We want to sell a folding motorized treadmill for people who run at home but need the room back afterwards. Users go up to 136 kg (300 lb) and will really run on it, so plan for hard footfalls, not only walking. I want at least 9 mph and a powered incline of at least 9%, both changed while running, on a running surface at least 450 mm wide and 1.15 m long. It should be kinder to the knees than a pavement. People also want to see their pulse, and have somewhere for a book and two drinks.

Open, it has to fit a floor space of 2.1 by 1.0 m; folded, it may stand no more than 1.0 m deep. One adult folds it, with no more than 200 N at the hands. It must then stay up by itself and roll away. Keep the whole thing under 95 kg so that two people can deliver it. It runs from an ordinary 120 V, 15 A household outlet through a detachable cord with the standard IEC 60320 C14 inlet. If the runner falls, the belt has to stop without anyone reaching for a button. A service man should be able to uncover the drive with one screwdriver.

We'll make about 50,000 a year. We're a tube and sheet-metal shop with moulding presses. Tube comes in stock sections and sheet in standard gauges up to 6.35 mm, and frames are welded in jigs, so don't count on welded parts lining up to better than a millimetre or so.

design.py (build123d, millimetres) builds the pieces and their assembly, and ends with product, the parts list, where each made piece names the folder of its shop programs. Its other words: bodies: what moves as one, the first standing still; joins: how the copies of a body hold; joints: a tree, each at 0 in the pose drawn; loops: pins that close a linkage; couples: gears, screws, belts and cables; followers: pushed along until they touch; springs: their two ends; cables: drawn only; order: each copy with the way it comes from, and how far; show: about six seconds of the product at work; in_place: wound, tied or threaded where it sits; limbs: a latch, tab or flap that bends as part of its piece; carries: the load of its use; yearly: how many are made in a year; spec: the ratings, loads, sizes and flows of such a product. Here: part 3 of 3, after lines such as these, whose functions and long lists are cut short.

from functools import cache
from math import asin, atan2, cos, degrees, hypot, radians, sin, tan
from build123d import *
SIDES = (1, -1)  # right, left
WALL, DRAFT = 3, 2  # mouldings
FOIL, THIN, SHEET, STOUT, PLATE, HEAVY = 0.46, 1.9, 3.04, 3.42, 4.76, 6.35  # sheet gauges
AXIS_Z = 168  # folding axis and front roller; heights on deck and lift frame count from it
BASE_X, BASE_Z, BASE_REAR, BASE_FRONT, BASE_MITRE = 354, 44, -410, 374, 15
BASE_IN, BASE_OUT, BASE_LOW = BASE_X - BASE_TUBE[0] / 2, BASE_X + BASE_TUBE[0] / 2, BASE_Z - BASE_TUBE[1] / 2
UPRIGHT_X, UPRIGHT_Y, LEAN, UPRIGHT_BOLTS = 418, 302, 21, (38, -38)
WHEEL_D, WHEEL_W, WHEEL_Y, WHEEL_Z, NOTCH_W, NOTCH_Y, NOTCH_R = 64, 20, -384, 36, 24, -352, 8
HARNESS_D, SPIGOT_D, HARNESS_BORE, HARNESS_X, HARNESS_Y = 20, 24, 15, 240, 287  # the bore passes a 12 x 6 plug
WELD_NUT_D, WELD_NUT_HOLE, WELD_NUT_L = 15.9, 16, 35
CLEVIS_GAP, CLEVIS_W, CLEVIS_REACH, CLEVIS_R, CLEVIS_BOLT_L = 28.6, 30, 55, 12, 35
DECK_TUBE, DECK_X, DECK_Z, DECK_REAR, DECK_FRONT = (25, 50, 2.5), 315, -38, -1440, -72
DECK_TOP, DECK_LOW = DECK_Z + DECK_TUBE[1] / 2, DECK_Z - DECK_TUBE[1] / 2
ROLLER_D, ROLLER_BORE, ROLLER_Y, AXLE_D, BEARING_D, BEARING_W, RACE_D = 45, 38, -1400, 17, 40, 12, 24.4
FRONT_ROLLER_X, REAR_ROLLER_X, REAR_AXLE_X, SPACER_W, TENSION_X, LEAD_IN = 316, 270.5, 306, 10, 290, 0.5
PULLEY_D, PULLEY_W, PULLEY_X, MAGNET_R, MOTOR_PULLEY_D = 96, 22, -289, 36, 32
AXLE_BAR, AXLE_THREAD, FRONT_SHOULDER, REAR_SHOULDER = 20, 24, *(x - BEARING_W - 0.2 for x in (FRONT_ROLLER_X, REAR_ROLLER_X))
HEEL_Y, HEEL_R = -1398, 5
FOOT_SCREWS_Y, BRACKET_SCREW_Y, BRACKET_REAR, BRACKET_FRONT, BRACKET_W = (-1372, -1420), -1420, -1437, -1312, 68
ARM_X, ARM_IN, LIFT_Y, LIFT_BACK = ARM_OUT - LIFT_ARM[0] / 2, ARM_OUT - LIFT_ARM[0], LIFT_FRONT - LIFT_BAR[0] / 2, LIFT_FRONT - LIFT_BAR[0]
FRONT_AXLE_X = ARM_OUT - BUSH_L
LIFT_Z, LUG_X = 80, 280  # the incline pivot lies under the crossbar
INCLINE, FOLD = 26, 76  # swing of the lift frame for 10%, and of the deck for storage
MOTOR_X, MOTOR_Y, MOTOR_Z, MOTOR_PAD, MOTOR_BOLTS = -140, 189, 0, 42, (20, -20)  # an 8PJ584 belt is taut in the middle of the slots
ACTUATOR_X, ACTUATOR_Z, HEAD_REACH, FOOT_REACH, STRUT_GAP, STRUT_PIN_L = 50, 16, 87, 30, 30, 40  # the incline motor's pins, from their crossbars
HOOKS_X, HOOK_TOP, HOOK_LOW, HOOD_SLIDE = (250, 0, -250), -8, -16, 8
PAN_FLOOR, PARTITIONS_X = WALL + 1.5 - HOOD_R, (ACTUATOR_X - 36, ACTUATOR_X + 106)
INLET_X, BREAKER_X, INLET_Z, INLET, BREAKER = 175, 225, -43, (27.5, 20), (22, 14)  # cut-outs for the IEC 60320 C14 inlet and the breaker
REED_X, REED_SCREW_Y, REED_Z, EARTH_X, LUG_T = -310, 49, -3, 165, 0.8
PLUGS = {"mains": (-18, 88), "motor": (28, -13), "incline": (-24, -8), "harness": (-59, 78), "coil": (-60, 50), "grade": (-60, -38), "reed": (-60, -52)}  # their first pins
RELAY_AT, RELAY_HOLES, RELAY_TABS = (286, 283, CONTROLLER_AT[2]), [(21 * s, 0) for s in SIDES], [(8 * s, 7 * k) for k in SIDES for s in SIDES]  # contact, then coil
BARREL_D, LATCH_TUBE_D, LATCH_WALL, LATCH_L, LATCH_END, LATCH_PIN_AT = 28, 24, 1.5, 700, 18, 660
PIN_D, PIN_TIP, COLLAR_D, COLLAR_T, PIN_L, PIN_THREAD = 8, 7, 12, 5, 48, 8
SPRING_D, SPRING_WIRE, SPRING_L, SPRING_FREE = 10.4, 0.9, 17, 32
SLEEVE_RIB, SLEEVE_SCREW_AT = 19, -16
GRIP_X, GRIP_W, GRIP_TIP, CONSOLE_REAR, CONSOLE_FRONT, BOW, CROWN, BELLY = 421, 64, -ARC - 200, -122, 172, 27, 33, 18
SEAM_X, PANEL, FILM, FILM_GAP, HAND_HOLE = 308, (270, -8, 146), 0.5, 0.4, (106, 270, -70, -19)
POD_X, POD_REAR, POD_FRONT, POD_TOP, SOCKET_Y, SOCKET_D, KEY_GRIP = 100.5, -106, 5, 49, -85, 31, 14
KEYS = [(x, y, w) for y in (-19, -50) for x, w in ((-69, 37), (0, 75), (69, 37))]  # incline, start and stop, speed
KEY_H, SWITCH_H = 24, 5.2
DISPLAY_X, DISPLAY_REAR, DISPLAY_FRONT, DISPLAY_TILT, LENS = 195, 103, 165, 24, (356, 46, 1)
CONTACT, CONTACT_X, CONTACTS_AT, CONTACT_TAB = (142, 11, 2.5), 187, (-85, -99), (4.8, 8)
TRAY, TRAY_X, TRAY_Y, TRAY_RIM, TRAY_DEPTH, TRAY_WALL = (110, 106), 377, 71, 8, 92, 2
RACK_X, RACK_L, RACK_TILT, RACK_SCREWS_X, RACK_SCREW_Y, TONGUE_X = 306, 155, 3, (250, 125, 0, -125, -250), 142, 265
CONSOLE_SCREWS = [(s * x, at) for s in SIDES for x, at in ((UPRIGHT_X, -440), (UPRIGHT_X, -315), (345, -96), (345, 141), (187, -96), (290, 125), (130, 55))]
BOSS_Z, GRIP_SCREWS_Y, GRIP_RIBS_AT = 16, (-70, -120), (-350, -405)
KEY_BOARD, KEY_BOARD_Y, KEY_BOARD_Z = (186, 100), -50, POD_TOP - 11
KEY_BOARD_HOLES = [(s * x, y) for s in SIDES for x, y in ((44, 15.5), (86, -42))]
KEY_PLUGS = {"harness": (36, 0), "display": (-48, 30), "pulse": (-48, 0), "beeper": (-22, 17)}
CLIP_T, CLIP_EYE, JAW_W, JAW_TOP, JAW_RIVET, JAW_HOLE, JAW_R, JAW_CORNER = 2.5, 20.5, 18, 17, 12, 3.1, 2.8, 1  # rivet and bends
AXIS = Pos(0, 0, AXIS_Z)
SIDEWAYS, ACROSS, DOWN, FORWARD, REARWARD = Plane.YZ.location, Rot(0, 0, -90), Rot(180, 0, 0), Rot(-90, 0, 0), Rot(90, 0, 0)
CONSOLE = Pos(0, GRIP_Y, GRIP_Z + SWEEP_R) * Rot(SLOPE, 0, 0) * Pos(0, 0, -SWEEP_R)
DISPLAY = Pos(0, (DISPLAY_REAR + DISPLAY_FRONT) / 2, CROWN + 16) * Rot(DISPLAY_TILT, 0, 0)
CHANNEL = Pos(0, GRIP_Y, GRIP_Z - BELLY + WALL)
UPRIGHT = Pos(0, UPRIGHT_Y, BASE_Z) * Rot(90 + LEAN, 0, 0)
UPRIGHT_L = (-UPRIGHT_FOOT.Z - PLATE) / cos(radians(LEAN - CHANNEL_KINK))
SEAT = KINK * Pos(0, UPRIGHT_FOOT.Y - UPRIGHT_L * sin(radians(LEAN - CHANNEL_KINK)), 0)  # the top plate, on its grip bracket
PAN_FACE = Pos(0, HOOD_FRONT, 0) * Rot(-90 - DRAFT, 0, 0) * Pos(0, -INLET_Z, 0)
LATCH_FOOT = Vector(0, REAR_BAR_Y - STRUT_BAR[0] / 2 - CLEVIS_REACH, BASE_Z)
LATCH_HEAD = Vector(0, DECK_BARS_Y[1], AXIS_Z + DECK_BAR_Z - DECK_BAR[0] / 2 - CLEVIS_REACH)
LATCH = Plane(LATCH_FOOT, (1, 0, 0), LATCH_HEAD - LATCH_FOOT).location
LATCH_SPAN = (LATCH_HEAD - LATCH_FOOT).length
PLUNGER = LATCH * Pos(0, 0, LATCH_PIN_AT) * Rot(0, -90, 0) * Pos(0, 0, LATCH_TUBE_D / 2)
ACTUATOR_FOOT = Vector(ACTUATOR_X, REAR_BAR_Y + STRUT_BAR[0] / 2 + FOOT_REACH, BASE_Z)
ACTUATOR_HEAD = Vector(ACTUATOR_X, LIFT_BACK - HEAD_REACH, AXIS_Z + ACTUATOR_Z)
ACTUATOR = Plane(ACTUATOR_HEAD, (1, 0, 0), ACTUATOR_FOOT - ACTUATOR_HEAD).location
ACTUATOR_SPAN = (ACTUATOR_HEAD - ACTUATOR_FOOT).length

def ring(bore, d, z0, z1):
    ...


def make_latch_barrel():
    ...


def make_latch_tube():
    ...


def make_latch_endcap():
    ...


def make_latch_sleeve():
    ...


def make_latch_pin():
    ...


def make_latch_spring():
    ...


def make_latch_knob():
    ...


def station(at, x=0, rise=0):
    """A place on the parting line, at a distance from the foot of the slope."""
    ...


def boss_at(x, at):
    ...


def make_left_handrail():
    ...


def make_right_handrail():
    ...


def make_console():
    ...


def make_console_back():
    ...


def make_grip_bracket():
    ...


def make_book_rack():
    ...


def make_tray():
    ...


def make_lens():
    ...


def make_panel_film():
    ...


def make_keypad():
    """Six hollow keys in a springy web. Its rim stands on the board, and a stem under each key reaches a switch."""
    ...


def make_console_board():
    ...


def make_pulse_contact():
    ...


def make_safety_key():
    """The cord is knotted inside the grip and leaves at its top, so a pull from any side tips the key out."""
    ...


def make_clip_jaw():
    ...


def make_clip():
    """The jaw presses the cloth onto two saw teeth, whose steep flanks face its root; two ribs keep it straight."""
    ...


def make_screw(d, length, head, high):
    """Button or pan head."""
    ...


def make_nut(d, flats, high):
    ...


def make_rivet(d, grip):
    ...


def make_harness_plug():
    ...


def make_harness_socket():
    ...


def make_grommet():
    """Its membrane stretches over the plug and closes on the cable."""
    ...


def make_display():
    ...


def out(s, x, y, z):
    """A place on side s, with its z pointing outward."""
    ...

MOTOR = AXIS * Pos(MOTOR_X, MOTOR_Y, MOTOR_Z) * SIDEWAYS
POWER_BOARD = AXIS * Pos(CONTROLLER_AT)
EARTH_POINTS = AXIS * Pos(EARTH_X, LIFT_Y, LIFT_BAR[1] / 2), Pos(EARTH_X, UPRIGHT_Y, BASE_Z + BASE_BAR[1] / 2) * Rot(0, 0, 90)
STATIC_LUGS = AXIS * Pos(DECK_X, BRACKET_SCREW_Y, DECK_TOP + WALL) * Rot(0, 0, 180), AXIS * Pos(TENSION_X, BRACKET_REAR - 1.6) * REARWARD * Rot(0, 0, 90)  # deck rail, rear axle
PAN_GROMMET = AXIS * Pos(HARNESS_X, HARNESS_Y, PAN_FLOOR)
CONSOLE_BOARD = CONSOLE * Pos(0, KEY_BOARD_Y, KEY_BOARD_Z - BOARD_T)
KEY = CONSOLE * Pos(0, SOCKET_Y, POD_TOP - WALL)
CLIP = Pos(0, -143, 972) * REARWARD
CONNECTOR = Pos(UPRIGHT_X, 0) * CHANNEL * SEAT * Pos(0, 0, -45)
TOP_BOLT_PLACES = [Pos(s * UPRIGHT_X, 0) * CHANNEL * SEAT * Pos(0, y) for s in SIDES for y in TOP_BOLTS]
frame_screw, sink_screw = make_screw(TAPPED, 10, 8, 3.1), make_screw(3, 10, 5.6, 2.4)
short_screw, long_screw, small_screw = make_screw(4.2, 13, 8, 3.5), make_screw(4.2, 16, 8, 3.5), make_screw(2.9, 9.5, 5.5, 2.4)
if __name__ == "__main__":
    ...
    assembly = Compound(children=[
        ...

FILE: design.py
        *[AXIS * Pos(s * DECK_X, y, DECK_LOW - WALL) * DOWN * frame_screw for s in SIDES for y in FOOT_SCREWS_Y],  # Foot screw

        LATCH * make_latch_barrel(),  # Latch barrel-1

        LATCH * Pos(0, 0, -LATCH_END) * make_latch_endcap(),  # Latch endcap-1
        LATCH * Pos(0, 0, LATCH_PIN_AT) * make_latch_sleeve(),  # Latch sleeve-1
        LATCH * out(1, SLEEVE_RIB - 0.15, 0, LATCH_PIN_AT + SLEEVE_SCREW_AT) * make_screw(2.9, 6.5, 5.5, 2.4),  # Sleeve screw-1
        LATCH * Pos(0, 0, LATCH_SPAN) * make_latch_tube(),  # Latch tube-1
        PLUNGER * make_latch_pin(),  # Latch pin-1

        PLUNGER * Pos(0, 0, PIN_TIP + COLLAR_T) * make_latch_spring(),  # Latch spring-1
        PLUNGER * Pos(0, 0, PIN_L - PIN_THREAD) * make_latch_knob(),  # Latch knob-1
        PLUNGER * Pos(0, 0, PIN_L - PIN_THREAD) * DOWN * ring(6, 7, -8, 0),  # Knob insert-1

        CONSOLE * make_console_back(),  # Console back-1
        *[Pos(s * UPRIGHT_X, 0) * CHANNEL * make_grip_bracket() for s in SIDES],  # Grip bracket
        *[place * Pos(0, 0, STOUT) * make_nut(8, 14, 6.5) for place in TOP_BOLT_PLACES],  # Grip weld nut
        Pos(UPRIGHT_X, 0) * CHANNEL * SEAT * Pos(0, 0, STOUT) * make_grommet(),  # Grommet-3
        CONNECTOR * make_harness_plug(),  # Harness plug-1
        CONNECTOR * make_harness_socket(),  # Harness socket-1
        *[CHANNEL * Pos(s * UPRIGHT_X, y, -WALL) * DOWN * frame_screw for s in SIDES for y in GRIP_SCREWS_Y],  # Grip screw
        *[place * Pos(0, 0, -PLATE) * DOWN * ring(8.4, 16, 0, 1.6) for place in TOP_BOLT_PLACES],  # Console washer
        *[place * Pos(0, 0, -PLATE - 1.6) * DOWN * make_screw(8, 25, 14, 4.4) for place in TOP_BOLT_PLACES],  # Console bolt
        CONSOLE * make_book_rack(),  # Book rack-1
        *[CONSOLE * Pos(x, RACK_SCREW_Y) * short_screw for x in RACK_SCREWS_X],  # Rack screw
        CONSOLE * make_console(),  # Console-1
        CONSOLE * make_right_handrail(),  # Right handrail-1
        CONSOLE * make_left_handrail(),  # Left handrail-1
        *[CONSOLE * boss_at(x, at) * Pos(0, 0, -2.5) * DOWN * short_screw for x, at in CONSOLE_SCREWS],  # Console screw
        *[Pos((CONSOLE * Pos(s * TRAY_X, TRAY_Y, CROWN)).position) * make_tray() for s in SIDES],  # Tray
        CONSOLE * DISPLAY * Pos(0, 0, -LENS[2]) * make_lens(),  # Lens-1
        CONSOLE * DISPLAY * Pos(0, 0, -WALL) * make_display(),  # Display-1
        CONSOLE * Pos(0, 0, CROWN - FILM / 2) * make_panel_film(),  # Panel film-1
        CONSOLE * Pos(0, 0, KEY_BOARD_Z) * make_keypad(),  # Keypad-1
        CONSOLE_BOARD * make_console_board(),  # Console board-1
        *[CONSOLE_BOARD * Pos(x, y) * DOWN * small_screw for x, y in KEY_BOARD_HOLES],  # Board screw
        *[CONSOLE * station(at, s * CONTACT_X, CROWN + FOIL + 0.02) * DOWN * make_pulse_contact() for s in SIDES for at in CONTACTS_AT],  # Pulse contact
        KEY * Pos(0, 0, -WALL) * ring(6.4, 12, 0, 1.6),  # Keeper-1
        KEY * make_safety_key(),  # Safety key-1
        KEY * ring(0, 12, 0, 3),  # Key magnet-1
        CLIP * make_clip(),  # Clip-1
        CLIP * Pos(0, 0, CLIP_T) * make_clip_jaw(),  # Clip jaw-1
        CLIP * Pos(0, JAW_RIVET, CLIP_T + FOIL) * make_rivet(3, 3),  # Clip rivet-1
    ])


def made(material, finish, *names):
    return {name: {"folder": name.lower().replace(" ", "_"), "material": material, "finish": finish} for name in names}


def bought(what, *names, **more):
    return {name: {"bought": what, **more} for name in names}


def shoulder_screw(name, length):
    return bought(f"shoulder screw ISO 7379 10 x {length}, M8", name, material="steel", finish="blackened steel", threads=[thread(8, 1.25, (0, 0, -length), (0, 0, -length - 13), True)])


def n(name, last=1, first=1):
    """The names of a piece's copies."""
    return [f"{name}-{k}" for k in range(first, last + 1)]


def joined(how, copies, hosts):
    """The copies are shared out evenly among the hosts."""
    return [[copy, hosts[k * len(hosts) // len(copies)], how] for k, copy in enumerate(copies)]


def put(copies, way=None, travel=60):
    step = {"put": [copies] if isinstance(copies, str) else copies}
    return {**step, "from": list(way), "travel": travel} if way else step


def both(name, travel=60, count=2, first=1, way=1):
    """The right-hand copies from the right, then the left-hand ones from the left."""
    copies = n(name, first + count - 1, first)
    return [put(copies[:count // 2], (way, 0, 0), travel), put(copies[count // 2:], (-way, 0, 0), travel)]


def group(name, *steps):
    return {"group": name, "steps": list(steps)}


def hinge(name, on, moves, at, **more):
    return {"name": name, "type": "hinge", "on": on, "moves": moves, "at": list(at), "axis": LEFT, **more}


def slide(name, on, moves, place, **more):
    return {"name": name, "type": "slide", "on": on, "moves": moves, "at": list(place.position), "axis": list(normal(place)), **more}


def normal(place):
    return Plane(place).z_dir


def thread(d, pitch, start, end, male=False):
    return {"male": male, "d": d, "pitch": pitch, "from": start, "to": end}


def swung(point, pivot, angle):
    return pivot + (point - pivot).rotate(Axis.X, -angle)


def pose(lift, fold=None):
    """The actuator's stroke and the latch's angle at these angles of lift frame and deck. Unless the deck is folded, its heels stay on the floor."""
    pivot = Vector(0, LIFT_Y, LIFT_Z)
    if fold is None:
        reach = hypot(HEEL_Y + HEEL_R, AXIS_Z - HEEL_R)
        fold = degrees(asin((AXIS_Z - HEEL_R) / reach) - asin((swung(AXIS.position, pivot, lift).Z - HEEL_R) / reach)) - lift
    head = swung(swung(LATCH_HEAD, AXIS.position, fold), pivot, lift)
    stroke = (swung(ACTUATOR_HEAD, pivot, lift) - ACTUATOR_FOOT).length - ACTUATOR_SPAN
    return {"incline": round(stroke, 3), "fold": round((head - LATCH_FOOT).get_angle(LATCH_HEAD - LATCH_FOOT), 3)}


def bearings(first):
    return [put([f"Bearing inner ring-{k}", f"Bearing outer ring-{k}"], way) for k, way in ((first, RIGHT), (first + 1, LEFT))]


def upright(side, k, way):
    """The machine lies on its other side, so the spacers stand in the upright's open foot while the bolts drop through them."""
    spacers, washers, bolts = (n(name, 2 * k, 2 * k - 1) for name in ("Bolt spacer", "Upright washer", "Upright bolt"))
    return [group(f"{side} upright", put(f"{side} upright-1"), put(f"Top plate-{k}", SEAT_UP)), put(f"{side} upright spacer-1", way), put(f"@{side} upright", way),
            put(spacers, -Plane(UPRIGHT).y_dir), put(washers, way), put(bolts, way, 100)]


def on(body, frame, *points):
    return [(body, (frame * Pos(point)).position) for point in points]


def cable(d, colour, *legs):
    way = sum(legs, [])
    near = [way[0], *way, way[-1]]
    return {"d": d, "finish": colour + " plastic", "through": [[body, list(p), list((b - a).normalized())] for (body, p), (_, a), (_, b) in zip(way, near, near[2:])]}


def bay(*points):
    return on("lift frame", AXIS, *points)


def panel_tab(x):
    return on("lift frame", AXIS * PAN_FACE, (x, 0, -28), (x, 0, -45))


def actuator_lead(k):
    """From the incline motor, through the slit between hood and pan."""
    return on("actuator", ACTUATOR, (95, 0, 22 - 4 * k), (99, 0, 22 - 4 * k)) + bay(*[(PARTITIONS_X[1] + x, 208 + 3 * k, 0) for x in (-2, 6)])


def relay_tab(k):
    return on("lift frame", AXIS * Pos(RELAY_AT) * Pos(RELAY_TABS[k]), (0, 0, 62 - 8 * (k % 2)), (0, 0, 35))


def earth_lug(k):
    return on(("lift frame", "base")[k], EARTH_POINTS[k], (0, -28, 4), (0, -15, 2.2))


def plug(name, pin=0, pitch=(0, -7.5), top=16):
    """Down into a pin of one of the controller's plugs."""
    return on("lift frame", POWER_BOARD * Pos(PLUGS[name]) * Pos(pin * Vector(pitch)), (0, 0, 45), (0, 0, top))


def key_plug(name, pin):
    return on("base", CONSOLE_BOARD * Pos(KEY_PLUGS[name]), (2.5 * pin, 0, -22), (2.5 * pin, 0, -7))


RIGHT, LEFT, FRONT, REAR, ABOVE, BELOW = (1, 0, 0), (-1, 0, 0), (0, 1, 0), (0, -1, 0), (0, 0, 1), (0, 0, -1)
DESK_UP, SEAT_UP = normal(CONSOLE), normal(SEAT)
PAINT, SHELL, DARK = "#8d9298 paint", "#b4b8bd plastic", "#3a3d42 plastic"
LEVEL, STEEP, STORED = pose(0), pose(INCLINE), pose(0, FOLD)
CROSSBARS = ["Base crossbar-1", "Strut crossbar-1"]

pieces = {
    **made("mild steel S235", PAINT, "Base rail", "Base crossbar", "Strut crossbar", "Base tie", "Base lug", "Clevis", "Right upright", "Left upright", "Top plate", "Grip bracket", "Lift crossbar",
           "Lift ear", "Lift lug", "Strut plate", "Motor plate", "Motor bracket", "Deck crossbar", "Deck ear", "Isolator plate", "Platform tab", "Latch barrel"),
    **made("steel S355", PAINT, "Lift arm", "Deck rail"),
    **made("mild steel S235", "zinc steel", "Bolt spacer", "Front roller", "Rear roller", "Latch tube"),
    **made("sintered steel", "steel", "Pivot bush"),
    **made("steel DC01", "zinc steel", "Belt guide"),
    **made("steel C45", "blackened steel", "Front axle", "Rear axle"),
    **made("bolt steel 23MnB4", "zinc steel", "Latch pin"),
    **made("stainless steel 304", "stainless steel", "Pulse contact"),
    **made("stainless spring steel 301", "stainless steel", "Clip jaw"),
    **made("aluminium 6063-T6", "aluminium", "Heat sink"),
    **made("MDF", "black paint", "Platform"),
    **made("phenolic laminate", "black plastic", "Platform face"),
    **made("ABS V0", SHELL, "Hood", "Belly pan"),
    **made("PP", SHELL, "Console back"),
    **made("HIPS", SHELL, "Console", "Right handrail", "Left handrail", "Book rack", "Tray", "Right foot rail", "Left foot rail"),
    **made("PP", DARK, "Base endcap", "Wheel", "Rear foot", "Latch endcap"),
    **made("PA6", DARK, "Axle spacer", "Latch sleeve", "Latch knob"),
    **made("PA6", "#c0281e plastic", "Safety key", "Clip"),
    **made("PA6-GF30", DARK, "Right upright spacer", "Left upright spacer", "Roller bracket", "Pulley"),
    **made("rubber NR", "black rubber", "Base pad", "Isolator"),
    **made("silicone", DARK, "Keypad"),
    **made("PC", "clear", "Lens"),
    **made("PET", SHELL, "Panel film"),
    **made("FR4", "green", "Controller", "Console board"),
    **bought("ISO7380 M10x90", "Upright bolt"),
    **bought("ISO7380 M10x50", "Wheel bolt"),
    **bought("ISO7380 M8x25", "Console bolt"),
    **bought("ISO4017 M10x110", "Motor pivot bolt"),
    **bought("ISO4017 M10x40", "Lug bolt", "Pivot bolt"),
    **shoulder_screw("Strut pin", STRUT_PIN_L),
    **shoulder_screw("Clevis bolt", CLEVIS_BOLT_L),
    **bought("ISO4017 M10x20", "Motor clamp bolt"),
    **bought("ISO4017 M6x12", "Motor bolt"),
    **bought("ISO7380 M6x60", "Tension bolt"),
    **bought("ISO10642 M8x35", "Front platform bolt"),
    **bought("ISO10642 M8x100", "Rear platform bolt"),
    **bought("ISO7045 M4x10", "Grip screw", "Earth screw", "Pan screw", "Hood screw", "Isolator screw", "Bracket screw", "Foot screw"),
    **bought("ISO7045 M3x10", "Heat sink screw"),
    **bought("TAPPING 4.2x13", "Rack screw", "Console screw"),
    **bought("TAPPING 4.2x16", "Pad screw", "Guide screw"),
    **bought("TAPPING 2.9x9.5", "Controller screw", "Relay screw", "Reed screw", "Board screw"),
    **bought("TAPPING 2.9x6.5", "Sleeve screw"),
    **bought("WOOD 4x30", "Rail screw"),
    **bought("ISO7040 M10", "Wheel nut", "Lug nut", "Motor pivot nut", "Motor clamp nut"),
    **bought("ISO7040 M8", "Platform nut", "Strut nut", "Clevis nut"),
    **bought("round weld-in sleeve nut M10, 15.9 x 35, plain", "Base weld nut", material="mild steel S235", finish=PAINT, threads=[thread(10, 1.5, (0, 0, 0), (0, 0, WELD_NUT_L))]),
    **bought("weld nut DIN 929 M8", "Grip weld nut", material="mild steel S235", finish=PAINT, threads=[thread(8, 1.25, (0, 0, 0), (0, 0, 6.5))]),
    **bought("ISO7089 M10", "Upright washer"),
    **bought("ISO7089 M8", "Console washer"),
    **bought("ISO7089 M6", "Tension washer", "Keeper"),
    **bought("RIVET 3x3", "Clip rivet"),
    **bought("INSERT M6x8", "Knob insert"),
    **bought("BEARING 6203", "Bearing inner ring", "Bearing outer ring"),
    **bought("MAGNET 6x3", "Speed magnet"),
    **bought("MAGNET 12x3", "Key magnet"),
    **bought("DC motor 100 V 1500 W 5500 rpm with flywheel, pulley, fan and thermal cut-out", "Drive motor", "Flywheel", material="steel", finish="black paint"),
    **bought("linear actuator 120 V 80 W 4000 N, self-locking to 8000 N, with limit switches and pulse sensor", "Incline motor", "Incline rod", material="steel", finish="zinc steel"),
    **bought("ribbed belt 8PJ584", "Motor belt", material="rubber", finish="black rubber"),
    **bought("endless treadmill belt 516 x 2940 x 1.6, PVC on polyester, lubricated back", "Walking belt", material="fabric", finish="black rubber", grams=2700),
    **bought("mains inlet IEC 60320 C14 120 V 15 A, snap-in", "Power inlet", material="PA6 V0", finish="black plastic"),
    **bought("rocker switch with thermal circuit breaker (resettable fuse) 120 V 15 A, snap-in", "Breaker switch", material="PA6 V0", finish="black plastic"),
    **bought("ring terminal 4.3 with lock washer teeth", "Earth lug", material="brass", finish="zinc steel"),
    **bought("ring terminal 6.4 with lock washer teeth", "Roller earth lug", material="brass", finish="zinc steel"),
    **bought("bridge rectifier GBJ2506 600 V 25 A, moulded case", "Rectifier", material="bakelite", finish="black plastic"),
    **bought("power relay 120 V 30 A, normally open, coil 12 V 1 W, flange mount with tabs", "Motor relay", material="PA6 V0", finish="black plastic", grams=33),
    **bought("reed sensor 5 V, flange mount", "Reed switch", material="PA6", finish="black plastic"),
    **bought("LCD module with LED backlight 5 V 0.3 W, I2C", "Display", material="glass", finish="#9fc4d8 plastic", grams=120),
    **bought("in-line connector, 2 x 5 ways at 2 mm, latching, 3 A", "Harness plug", "Harness socket", material="PA6 V0", finish="white plastic"),
    **bought("push-in membrane grommet 20 x 3, bore 15", "Grommet", material="rubber", finish="black rubber"),
    **made("spring steel", "steel", "Latch spring"),
}
pieces["Clip jaw"]["flexible"] = True
pieces["Drive motor"]["grams"], pieces["Incline motor"]["grams"] = 6000, 1800
pieces["Drive motor"]["threads"] = [thread(6, 1, (MOTOR_PAD, 0, z), (MOTOR_PAD - 12, 0, z)) for z in MOTOR_BOLTS]
pieces["Front axle"]["threads"] = [thread(10, 1.5, (0, 0, s * FRONT_AXLE_X), (0, 0, s * (FRONT_AXLE_X - AXLE_THREAD))) for s in SIDES]
pieces["Rear axle"]["threads"] = [thread(6, 1, (-AXLE_D / 2, 0, s * TENSION_X), (AXLE_D / 2, 0, s * TENSION_X)) for s in SIDES]

product = {
    "name": "Folding motorized treadmill",
    "yearly": 50000,
    "pieces": pieces,
    "bodies": {
        "base": n("Base rail", 2),
        "right wheel": ["Wheel-1"],
        "left wheel": ["Wheel-2"],
        "lift frame": ["Lift crossbar-1", *n("Lift arm", 2), *n("Lift ear", 2), *n("Lift lug", 2), *n("Motor plate", 2), *n("Strut plate", 2), "Strut pin-2", "Strut nut-2", "Drive motor-1",
                       "Motor bracket-1", *n("Motor bolt", 2), "Motor pivot bolt-1", "Motor pivot nut-1", *n("Motor clamp bolt", 2), *n("Motor clamp nut", 2), "Motor belt-1", "Earth screw-1", "Earth lug-1", "Grommet-2",
                       "Belly pan-1", *n("Pan screw", 5), "Controller-1", *n("Controller screw", 5), "Heat sink-1", *n("Heat sink screw", 5), "Power inlet-1", "Breaker switch-1", "Reed switch-1",
                       "Reed screw-1", "Rectifier-1", "Motor relay-1", *n("Relay screw", 2), "Hood-1", *n("Hood screw", 3),
                       "Front axle-1", *n("Pivot bolt", 2), *n("Bearing inner ring", 2), *n("Axle spacer", 2), *n("Pivot bush", 4, 3)],
        "rotor": ["Flywheel-1"],
        "front roller": ["Front roller-1", "Pulley-1", "Speed magnet-1", *n("Bearing outer ring", 2)],
        "deck": [*n("Deck rail", 2), *n("Deck crossbar", 2), *n("Deck ear", 2), *n("Isolator plate", 4), *n("Platform tab", 2), "Clevis-2", "Clevis bolt-2", "Clevis nut-2", *n("Isolator", 2),
                 *n("Isolator screw", 4), *n("Roller bracket", 2), *n("Bracket screw", 2), "Platform-1", "Platform face-1", *n("Front platform bolt", 2), *n("Rear platform bolt", 2), *n("Platform nut", 4),
                 *n("Belt guide", 2), *n("Guide screw", 4), "Rear axle-1", *n("Bearing inner ring", 4, 3), *n("Axle spacer", 4, 3), *n("Tension washer", 2), *n("Tension bolt", 2),
                 "Earth lug-3", "Roller earth lug-1", "Walking belt-1", "Right foot rail-1", "Left foot rail-1", *n("Rail screw", 8), *n("Rear foot", 2), *n("Foot screw", 4)],
        "rear roller": ["Rear roller-1", *n("Bearing outer ring", 4, 3)],
        "actuator": ["Incline motor-1"],
        "actuator rod": ["Incline rod-1"],
        "barrel": ["Latch barrel-1", "Latch endcap-1", "Latch sleeve-1", "Sleeve screw-1", "Latch spring-1"],
        "latch tube": ["Latch tube-1"],
        "plunger": ["Latch pin-1", "Latch knob-1", "Knob insert-1"],
        "key": ["Safety key-1", "Key magnet-1"],
        "clip": ["Clip-1", "Clip jaw-1", "Clip rivet-1"],
    },
    "joins": [
        *joined("weld", n("Grip weld nut", 4), n("Grip bracket", 2)),  # projection welds
        *joined("weld", n("Base weld nut", 4), n("Base rail", 2)),  # MIG fillets
        *joined("weld", CROSSBARS * 2, n("Base rail", 2)),
        *joined("weld", n("Base tie", 2) * 2, CROSSBARS),
        *joined("weld", n("Base lug", 2), ["Base crossbar-1"]),
        *joined("weld", n("Clevis", 2), ["Strut crossbar-1", "Deck crossbar-2"]),
        *joined("weld", n("Top plate", 2), ["Right upright-1", "Left upright-1"]),
        *joined("weld", n("Lift arm", 2) + n("Lift lug", 2) + n("Motor plate", 2) + n("Strut plate", 2), ["Lift crossbar-1"]),
        *joined("weld", n("Lift ear", 2), n("Lift arm", 2)),
        *joined("weld", n("Deck crossbar", 2) * 2, n("Deck rail", 2)),
        *[join for copies in (n("Deck ear", 2), n("Isolator plate", 4), n("Platform tab", 2)) for join in joined("weld", copies, n("Deck rail", 2))],
        *joined("press", n("Base endcap", 2), n("Base rail", 2)),
        *joined("press", n("Bearing outer ring", 4), ["Front roller-1", "Rear roller-1"]),
        ["Pulley-1", "Front roller-1", "press"],  # on a knurl
        *joined("press", ["Latch endcap-1", "Latch sleeve-1"], ["Latch barrel-1"]),
        ["Knob insert-1", "Latch knob-1", "press"],
        *joined("snap", ["Power inlet-1", "Breaker switch-1"], ["Belly pan-1"]),
        ["Rectifier-1", "Controller-1", "solder"],
        *joined("glue", ["Speed magnet-1", "Key magnet-1", "Platform face-1"], ["Pulley-1", "Safety key-1", "Platform-1"]),
        *joined("glue", ["Lens-1", "Display-1", "Panel film-1", "Keeper-1", *n("Pulse contact", 4)], ["Console-1"]),
        *joined("rests", n("Tray", 2), ["Right handrail-1", "Left handrail-1"]),
    ],

    "joints": [
        hinge("right wheel", "base", "right wheel", (BASE_X, WHEEL_Y, WHEEL_Z)),
        hinge("left wheel", "base", "left wheel", (-BASE_X, WHEEL_Y, WHEEL_Z)),
        hinge("lift hinge", "base", "lift frame", (0, LIFT_Y, LIFT_Z)),
        hinge("actuator swing", "lift frame", "actuator", ACTUATOR_HEAD),
        slide("incline", "actuator", "actuator rod", ACTUATOR, range=[0, STEEP["incline"]], after={"fold": STEEP["fold"]}, holds_by=["Incline motor-1", "Incline rod-1"]),
        hinge("motor", "lift frame", "rotor", MOTOR.position),
        hinge("front roller", "lift frame", "front roller", AXIS.position),
        hinge("deck hinge", "lift frame", "deck", AXIS.position),
        hinge("rear roller", "deck", "rear roller", (0, ROLLER_Y, AXIS_Z)),
        hinge("fold", "base", "barrel", LATCH_FOOT, range=[0, STORED["fold"]], after={"incline": 0}, holds_by=["Latch pin-1", "Latch tube-1"]),
        slide("latch stroke", "barrel", "latch tube", LATCH * Pos(0, 0, LATCH_PIN_AT)),
        slide("latch pin", "barrel", "plunger", PLUNGER, range=[-PIN_TIP, 0]),
        slide("key", "base", "key", KEY, range=[0, 25], loose=True),
        hinge("clip", "base", "clip", (CLIP * Pos(0, CLIP_EYE, CLIP_T / 2)).position, axis=REAR, slack=True),  # it dangles on the cord
    ],
    "loops": [{"between": ["actuator rod", "base"], "at": list(ACTUATOR_FOOT), "axis": RIGHT}, {"between": ["latch tube", "deck"], "at": list(LATCH_HEAD), "axis": RIGHT}],
    "couples": [
        {"follows": "front roller", "drive": "motor", "between": ["Pulley-1", "Flywheel-1"], "belt": "Motor belt-1"},
        {"follows": "rear roller", "drive": "front roller", "between": ["Rear roller-1", "Front roller-1"], "belt": "Walking belt-1"},
    ],
    "followers": [{"joint": "latch pin", "between": ["Latch pin-1", "Latch tube-1"], "toward": -1}],
    "limbs": [{"name": name, "of": "Keypad-1", "box": [[x - w / 2 - 1, y - KEY_H / 2, SWITCH_H - 1], [x + w / 2 + 1, y + KEY_H / 2 + 1, 20]],
               "at": list((CONSOLE * Pos(x, y - KEY_H / 2, POD_TOP - WALL)).position), "axis": LEFT, "range": [0, 2]}
              for name, (x, y, w) in zip(("steeper key", "start key", "faster key", "flatter key", "stop key", "slower key"), KEYS)],
    "springs": [{"copy": "Latch spring-1", "from": ["plunger", list((PLUNGER * Pos(0, 0, PIN_TIP + COLLAR_T)).position)], "to": ["barrel", list((PLUNGER * Pos(0, 0, PIN_TIP + COLLAR_T + SPRING_L)).position)]}],
    "cables": [
        cable(3, "black", panel_tab(INLET_X + 7), panel_tab(BREAKER_X - 6)[::-1]),
        cable(3, "black", panel_tab(BREAKER_X + 6), bay((BREAKER_X + 20, 304, -20), (RELAY_AT[0] - 10, 302, 10)), relay_tab(0)),
        cable(3, "red", relay_tab(1)[::-1], bay((230, 275, 8)), plug("mains")),
        *[cable(3, colour, panel_tab(x), bay((x, 304, -25)), plug("mains", pin, (7.5, 0))) for pin, (colour, x) in enumerate((("black", BREAKER_X + 6), ("white", INLET_X - 7)), 1)],
        *[cable(1.6, "blue", relay_tab(2 + pin)[::-1], bay((225, 235 - 3 * pin, 20)), plug("coil", pin, (0, -2.5), 8)) for pin in (0, 1)],
        cable(3, "green", panel_tab(INLET_X), bay((INLET_X, 306, -25), (EARTH_X, 302, 15)), earth_lug(0)),
        cable(2, "green", actuator_lead(5), earth_lug(0)),
        cable(2, "green", earth_lug(1)[::-1], on("lift frame", PAN_GROMMET, (-2.6, 0, -14), (-2.6, 0, -5), (-2.6, 0, 2), (-2.6, 0, 12)), bay((EARTH_X + 10, 290, 15)), earth_lug(0)),
        # The belt's static charge drains from the rear roller to the deck frame, and from the console's ground to earth
        cable(2, "green", on("deck", STATIC_LUGS[0], (0, -15, 2.2), (0, -24, 6), (0, -20, 26), (0, 14, 30)), on("deck", STATIC_LUGS[1], (8, -26, 3), (0, -21, 2.2), (0, -15, 2.2))),
        cable(1.2, "green", plug("grade", 1, (0, -2.5), 8)[::-1], bay((EARTH_X, 200, 25)), earth_lug(0)),
        *[cable(3, colour, on("lift frame", MOTOR * Pos(0, -MOTOR_Z), (-39.5, 0, 110 - 8 * pin), *[(x - 6 * pin, 0, z - 8 * pin) for x, z in ((-48, 112), (-52, 135), (-52, 296), (-52, 315))]),
                plug("motor", pin)) for pin, colour in enumerate(("red", "black"))],
        *[cable(2, colour, actuator_lead(4 - pin), plug("incline", pin, top=13)) for pin, colour in enumerate(("white", "red", "black"))],
        *[cable(1.2, "grey", actuator_lead(1 - pin), plug("grade", pin, (0, -2.5), 8)) for pin in (0, 1)],
        *[cable(1.2, "grey", bay(*[(REED_X + 2 + 3 * pin, REED_SCREW_Y + y, z) for y, z in ((6, 0), (12, -2), (18, -35))],
                                 *[(x, 70 + 3 * pin, z) for x, z in ((-300, -57), (-275, -57), (-250, -55), (-20, 0), (PARTITIONS_X[0], 0), (PARTITIONS_X[1], 0), (166, 0))]),
                plug("reed", pin, (0, -2.5), 8)) for pin in (0, 1)],
        cable(5, "black", on("lift frame", POWER_BOARD * Pos(PLUGS["harness"]), (4, -1, 8), (4, 4, 28)), on("lift frame", PAN_GROMMET, (-4, -2, 24), (1, 0, 2), (1, 0, -5), (1, 1, -14)),
              on("base", Pos(0, UPRIGHT_Y, BASE_Z), (HARNESS_X, 0, 26), (HARNESS_X, 0, 12), (HARNESS_X + 20, 0, 0), (BASE_IN, 0, 0), (UPRIGHT_X - 10, 0, 0)),
              on("base", Pos(UPRIGHT_X, 0) * UPRIGHT, (0, 25, 0), (0, 80, 0), (0, UPRIGHT_L - 140, 0)), on("base", CONNECTOR, (0, 0, -30), (0, 0, -12))),
        cable(5, "black", on("base", CONNECTOR, (0, 0, 10), (0, 0, 25)), on("base", Pos(UPRIGHT_X, 0) * CHANNEL * SEAT, (0, 0, -3), (0, 0, 6), (-1, 3, 13), (-10, 25, 18), (-12, 92, 20)),
              on("base", CONSOLE, (390, -5, 14), (285, -5, 25), (95, -8, 25)), key_plug("harness", 1.6)),
        *[cable(1.2, "grey", on("base", CONSOLE * DISPLAY, (2.5 * pin - 48, 0, -10), (2.5 * pin - 48, -10, -22)), on("base", CONSOLE, (2.5 * pin - 48, 8, 25)), key_plug("display", pin))
          for pin in range(4)],
        *[cable(1.2, "grey", on("base", CONSOLE * station(CONTACTS_AT[pin in (1, 2)], s * (CONTACT_X - CONTACT[0] / 2 - 0.7), CROWN), (0, 0, -7), (-10 * s, 0, -8)),
                on("base", CONSOLE, (80 * s, -75, 29)), key_plug("pulse", pin)) for pin, s in enumerate((-1, -1, 1, 1))],
        cable(2, "#c0281e", on("key", KEY, (0, 0, KEY_GRIP), (0, -3, KEY_GRIP + 3), (0, -13, KEY_GRIP + 1), (0, -27, 5), (0, -42, -6)),
              on("base", CLIP, (0, 110, 4)), on("clip", CLIP, (0, 26, 5), (0, CLIP_EYE, 3.5), (0, CLIP_EYE, -1), (0, 14, -3.5), (-2, -30, -2), (-13, -300, 0), (-9, -375, 0), (0, -392, 0),
                                                (9, -375, 1), (13, -300, 2), (2, -50, 4), (0, -26, 4), (0, -CLIP_EYE, 2.5), (0, -CLIP_EYE, 0))),
    ],
    "order": [
        put(n("Base rail", 2)), *both("Base weld nut", 40, 4, way=-1), put(CROSSBARS, ABOVE), put([*n("Base lug", 2), *n("Base tie", 2), "Clevis-1"], ABOVE),
        put(n("Base pad", 4), BELOW, 10), put(n("Pad screw", 4), BELOW, 25), put(n("Base endcap", 2), FRONT, 20), put(["Grommet-1", "Earth lug-2"], ABOVE, 10),
        put("Earth screw-2", ABOVE), put(n("Wheel", 2), REAR, 80), *both("Wheel bolt"), *both("Wheel nut", 25, way=-1),
        group("front roller", put("Front roller-1"), put("Front axle-1", RIGHT, 660), *bearings(1), put("Pulley-1", LEFT), put("Speed magnet-1", LEFT), *both("Axle spacer")),
        group("rear roller", put("Rear roller-1"), put("Rear axle-1", RIGHT, 600), *bearings(3), *both("Axle spacer", first=3)),
        # Both endless belts go on over free ends, before platform and rollers are fixed
        group("platform", put("Platform-1"), put("Platform face-1", ABOVE), put("Walking belt-1", RIGHT, 620), put("@front roller", LEFT, 620), put("@rear roller", LEFT, 600),
              put(n("Belt guide", 2), BELOW), put(n("Guide screw", 4), BELOW), {"put": ["Motor belt-1"], "in_place": "wound"}),
        group("lift frame", put("Lift crossbar-1"), put(n("Lift lug", 2), BELOW), put(n("Motor plate", 2) + n("Strut plate", 2), REAR), *both("Lift arm"), *both("Lift ear"),
              put(["Incline motor-1", "Incline rod-1"], normal(ACTUATOR)), put("Strut nut-2", ABOVE), put("Strut pin-2", LEFT),
              put("Motor bracket-1", REAR), put("Motor pivot bolt-1", LEFT, 115), put("Motor pivot nut-1", RIGHT, 20), put("Earth lug-1", ABOVE), put("Earth screw-1", ABOVE)),
        group("controller", put("Controller-1"), put("Rectifier-1", ABOVE), put("Heat sink-1", RIGHT), put(n("Heat sink screw", 2), BELOW), put(n("Heat sink screw", 5, 3), LEFT, 12)),
        group("pan", put("Belly pan-1"), put("Grommet-2", ABOVE, 10), put(["Power inlet-1", "Breaker switch-1"], normal(PAN_FACE)), put("@controller", ABOVE),
              put("Motor relay-1", ABOVE), put(n("Controller screw", 5) + n("Relay screw", 2), ABOVE)),
        group("deck", put(n("Deck rail", 2)), put(n("Deck crossbar", 2), ABOVE), *both("Deck ear"), put([*n("Isolator plate", 4), "Clevis-2"], BELOW), put(n("Platform tab", 2), ABOVE),
              put(n("Isolator", 2) + n("Roller bracket", 2), ABOVE), put("Earth lug-3", ABOVE), put(n("Isolator screw", 4) + n("Bracket screw", 2), ABOVE),
              put("@platform", ABOVE, 80), put(n("Front platform bolt", 2) + n("Rear platform bolt", 2), ABOVE, 110), put(n("Platform nut", 4), BELOW, 30),
              *both("Pivot bush", first=3), put("@lift frame", FRONT), *both("Pivot bolt"),  # the long arms are welded 1 wide a side, and the bolts draw them in
              put(n("Tension washer", 2), REAR), put("Roller earth lug-1", REAR), put(n("Tension bolt", 2), REAR, 70),
              {"put": ["Drive motor-1", "Flywheel-1"], "path": [[PULLEY_W, 0, 0], [0, 0, 130]]}, put(n("Motor bolt", 2), FRONT, 20),  # its pulley slides into the slack belt
              *both("Motor clamp bolt", 25), *both("Motor clamp nut", 18, way=-1),
              put("@pan", BELOW, 160), put(n("Pan screw", 5), BELOW), put("Reed switch-1", ABOVE), put("Reed screw-1", ABOVE),
              put(["Right foot rail-1", "Left foot rail-1"], ABOVE), put(n("Rail screw", 8), ABOVE), put(n("Rear foot", 2), BELOW), put(n("Foot screw", 4), BELOW, 130)),
        put("@deck", ABOVE, 120), *both("Pivot bush", 20), *both("Lug bolt", 45, way=-1), *both("Lug nut", 20),
        put("Strut pin-1", LEFT), put("Strut nut-1", RIGHT, 20),
        group("knob", put("Latch knob-1"), put("Knob insert-1", RIGHT)),
        group("latch", put("Latch barrel-1"), put("Latch endcap-1", -normal(LATCH)), put("Latch sleeve-1", normal(LATCH)), put("Latch spring-1", RIGHT, 70), put("Latch pin-1", RIGHT, 90),
              put("Sleeve screw-1", RIGHT), put("@knob", LEFT), put("Latch tube-1", normal(LATCH), 360)),
        {"put": ["@latch"], "path": [[0, -60, 0], [0, 0, -5]]}, put(n("Clevis bolt", 2), LEFT), put(n("Clevis nut", 2), RIGHT, 20),
        {"put": ["Hood-1"], "path": [[0, HOOD_SLIDE, 0], [0, 0, 90]]}, put(n("Hood screw", 3), FRONT),
        *upright("Right", 1, RIGHT), *upright("Left", 2, LEFT), put(["Harness plug-1", "Harness socket-1"], SEAT_UP),
        group("console top", put("Console-1"), put("Lens-1", normal(CONSOLE * DISPLAY)), put(["Display-1", "Keeper-1"], -DESK_UP), put(["Panel film-1", *n("Pulse contact", 4)], DESK_UP),
              put("Keypad-1", -DESK_UP), put("Console board-1", -DESK_UP), put(n("Board screw", 4), -DESK_UP)),
        group("console", put(n("Grip bracket", 2)), put([*n("Grip weld nut", 4), "Grommet-3"], SEAT_UP), put("Console back-1", -DESK_UP), put(n("Grip screw", 4), BELOW),
              put("Book rack-1", DESK_UP), put(n("Rack screw", 5), DESK_UP), put("@console top", DESK_UP), put(["Right handrail-1", "Left handrail-1"], DESK_UP),
              put(n("Console screw", 14), -DESK_UP)),
        put("@console", SEAT_UP), put(n("Console washer", 4), -SEAT_UP, 30),
        *[{"put": n("Console bolt", k + 1, k), "path": [list(-50 * SEAT_UP), [60 * s, 0, 0]]} for k, s in zip((1, 3), SIDES)],
        put(n("Tray", 2), ABOVE, 130),
        group("key", put("Safety key-1"), put("Key magnet-1", -DESK_UP)),
        group("clip", put("Clip-1"), put("Clip jaw-1", REAR), put("Clip rivet-1", REAR)),
        put("@key", DESK_UP), put("@clip", REAR),
    ],
    "show": [
        {"light": True, "seconds": 0.3},
        {"move": {**LEVEL, "start key": 2}, "seconds": 0.2},
        {"move": {**LEVEL, "start key": 0, "motor": -1080}, "seconds": 1, "steady": True},
        {"move": {**STEEP, "motor": -2700}, "seconds": 1.5, "steady": True},
        {"move": {**LEVEL, "motor": -3780}, "seconds": 1, "steady": True},
        {"light": False, "seconds": 0.3},
        {"move": STORED, "seconds": 2},
    ],
    "carries": [{"on": ["Platform-1"], "newtons": 1335}],
    "spec": {
        "size": [1820, 880, 1350], "grams": 87000, "volts": 120, "watts": 1600,
        "work": [{"drive": "incline", "by": "motor", "out": "lift hinge", "travel": INCLINE, "newtons": 400000, "rated": 4000}],
        "loads": [{"on": "Platform-1", "newtons": 1335}],
    },
}
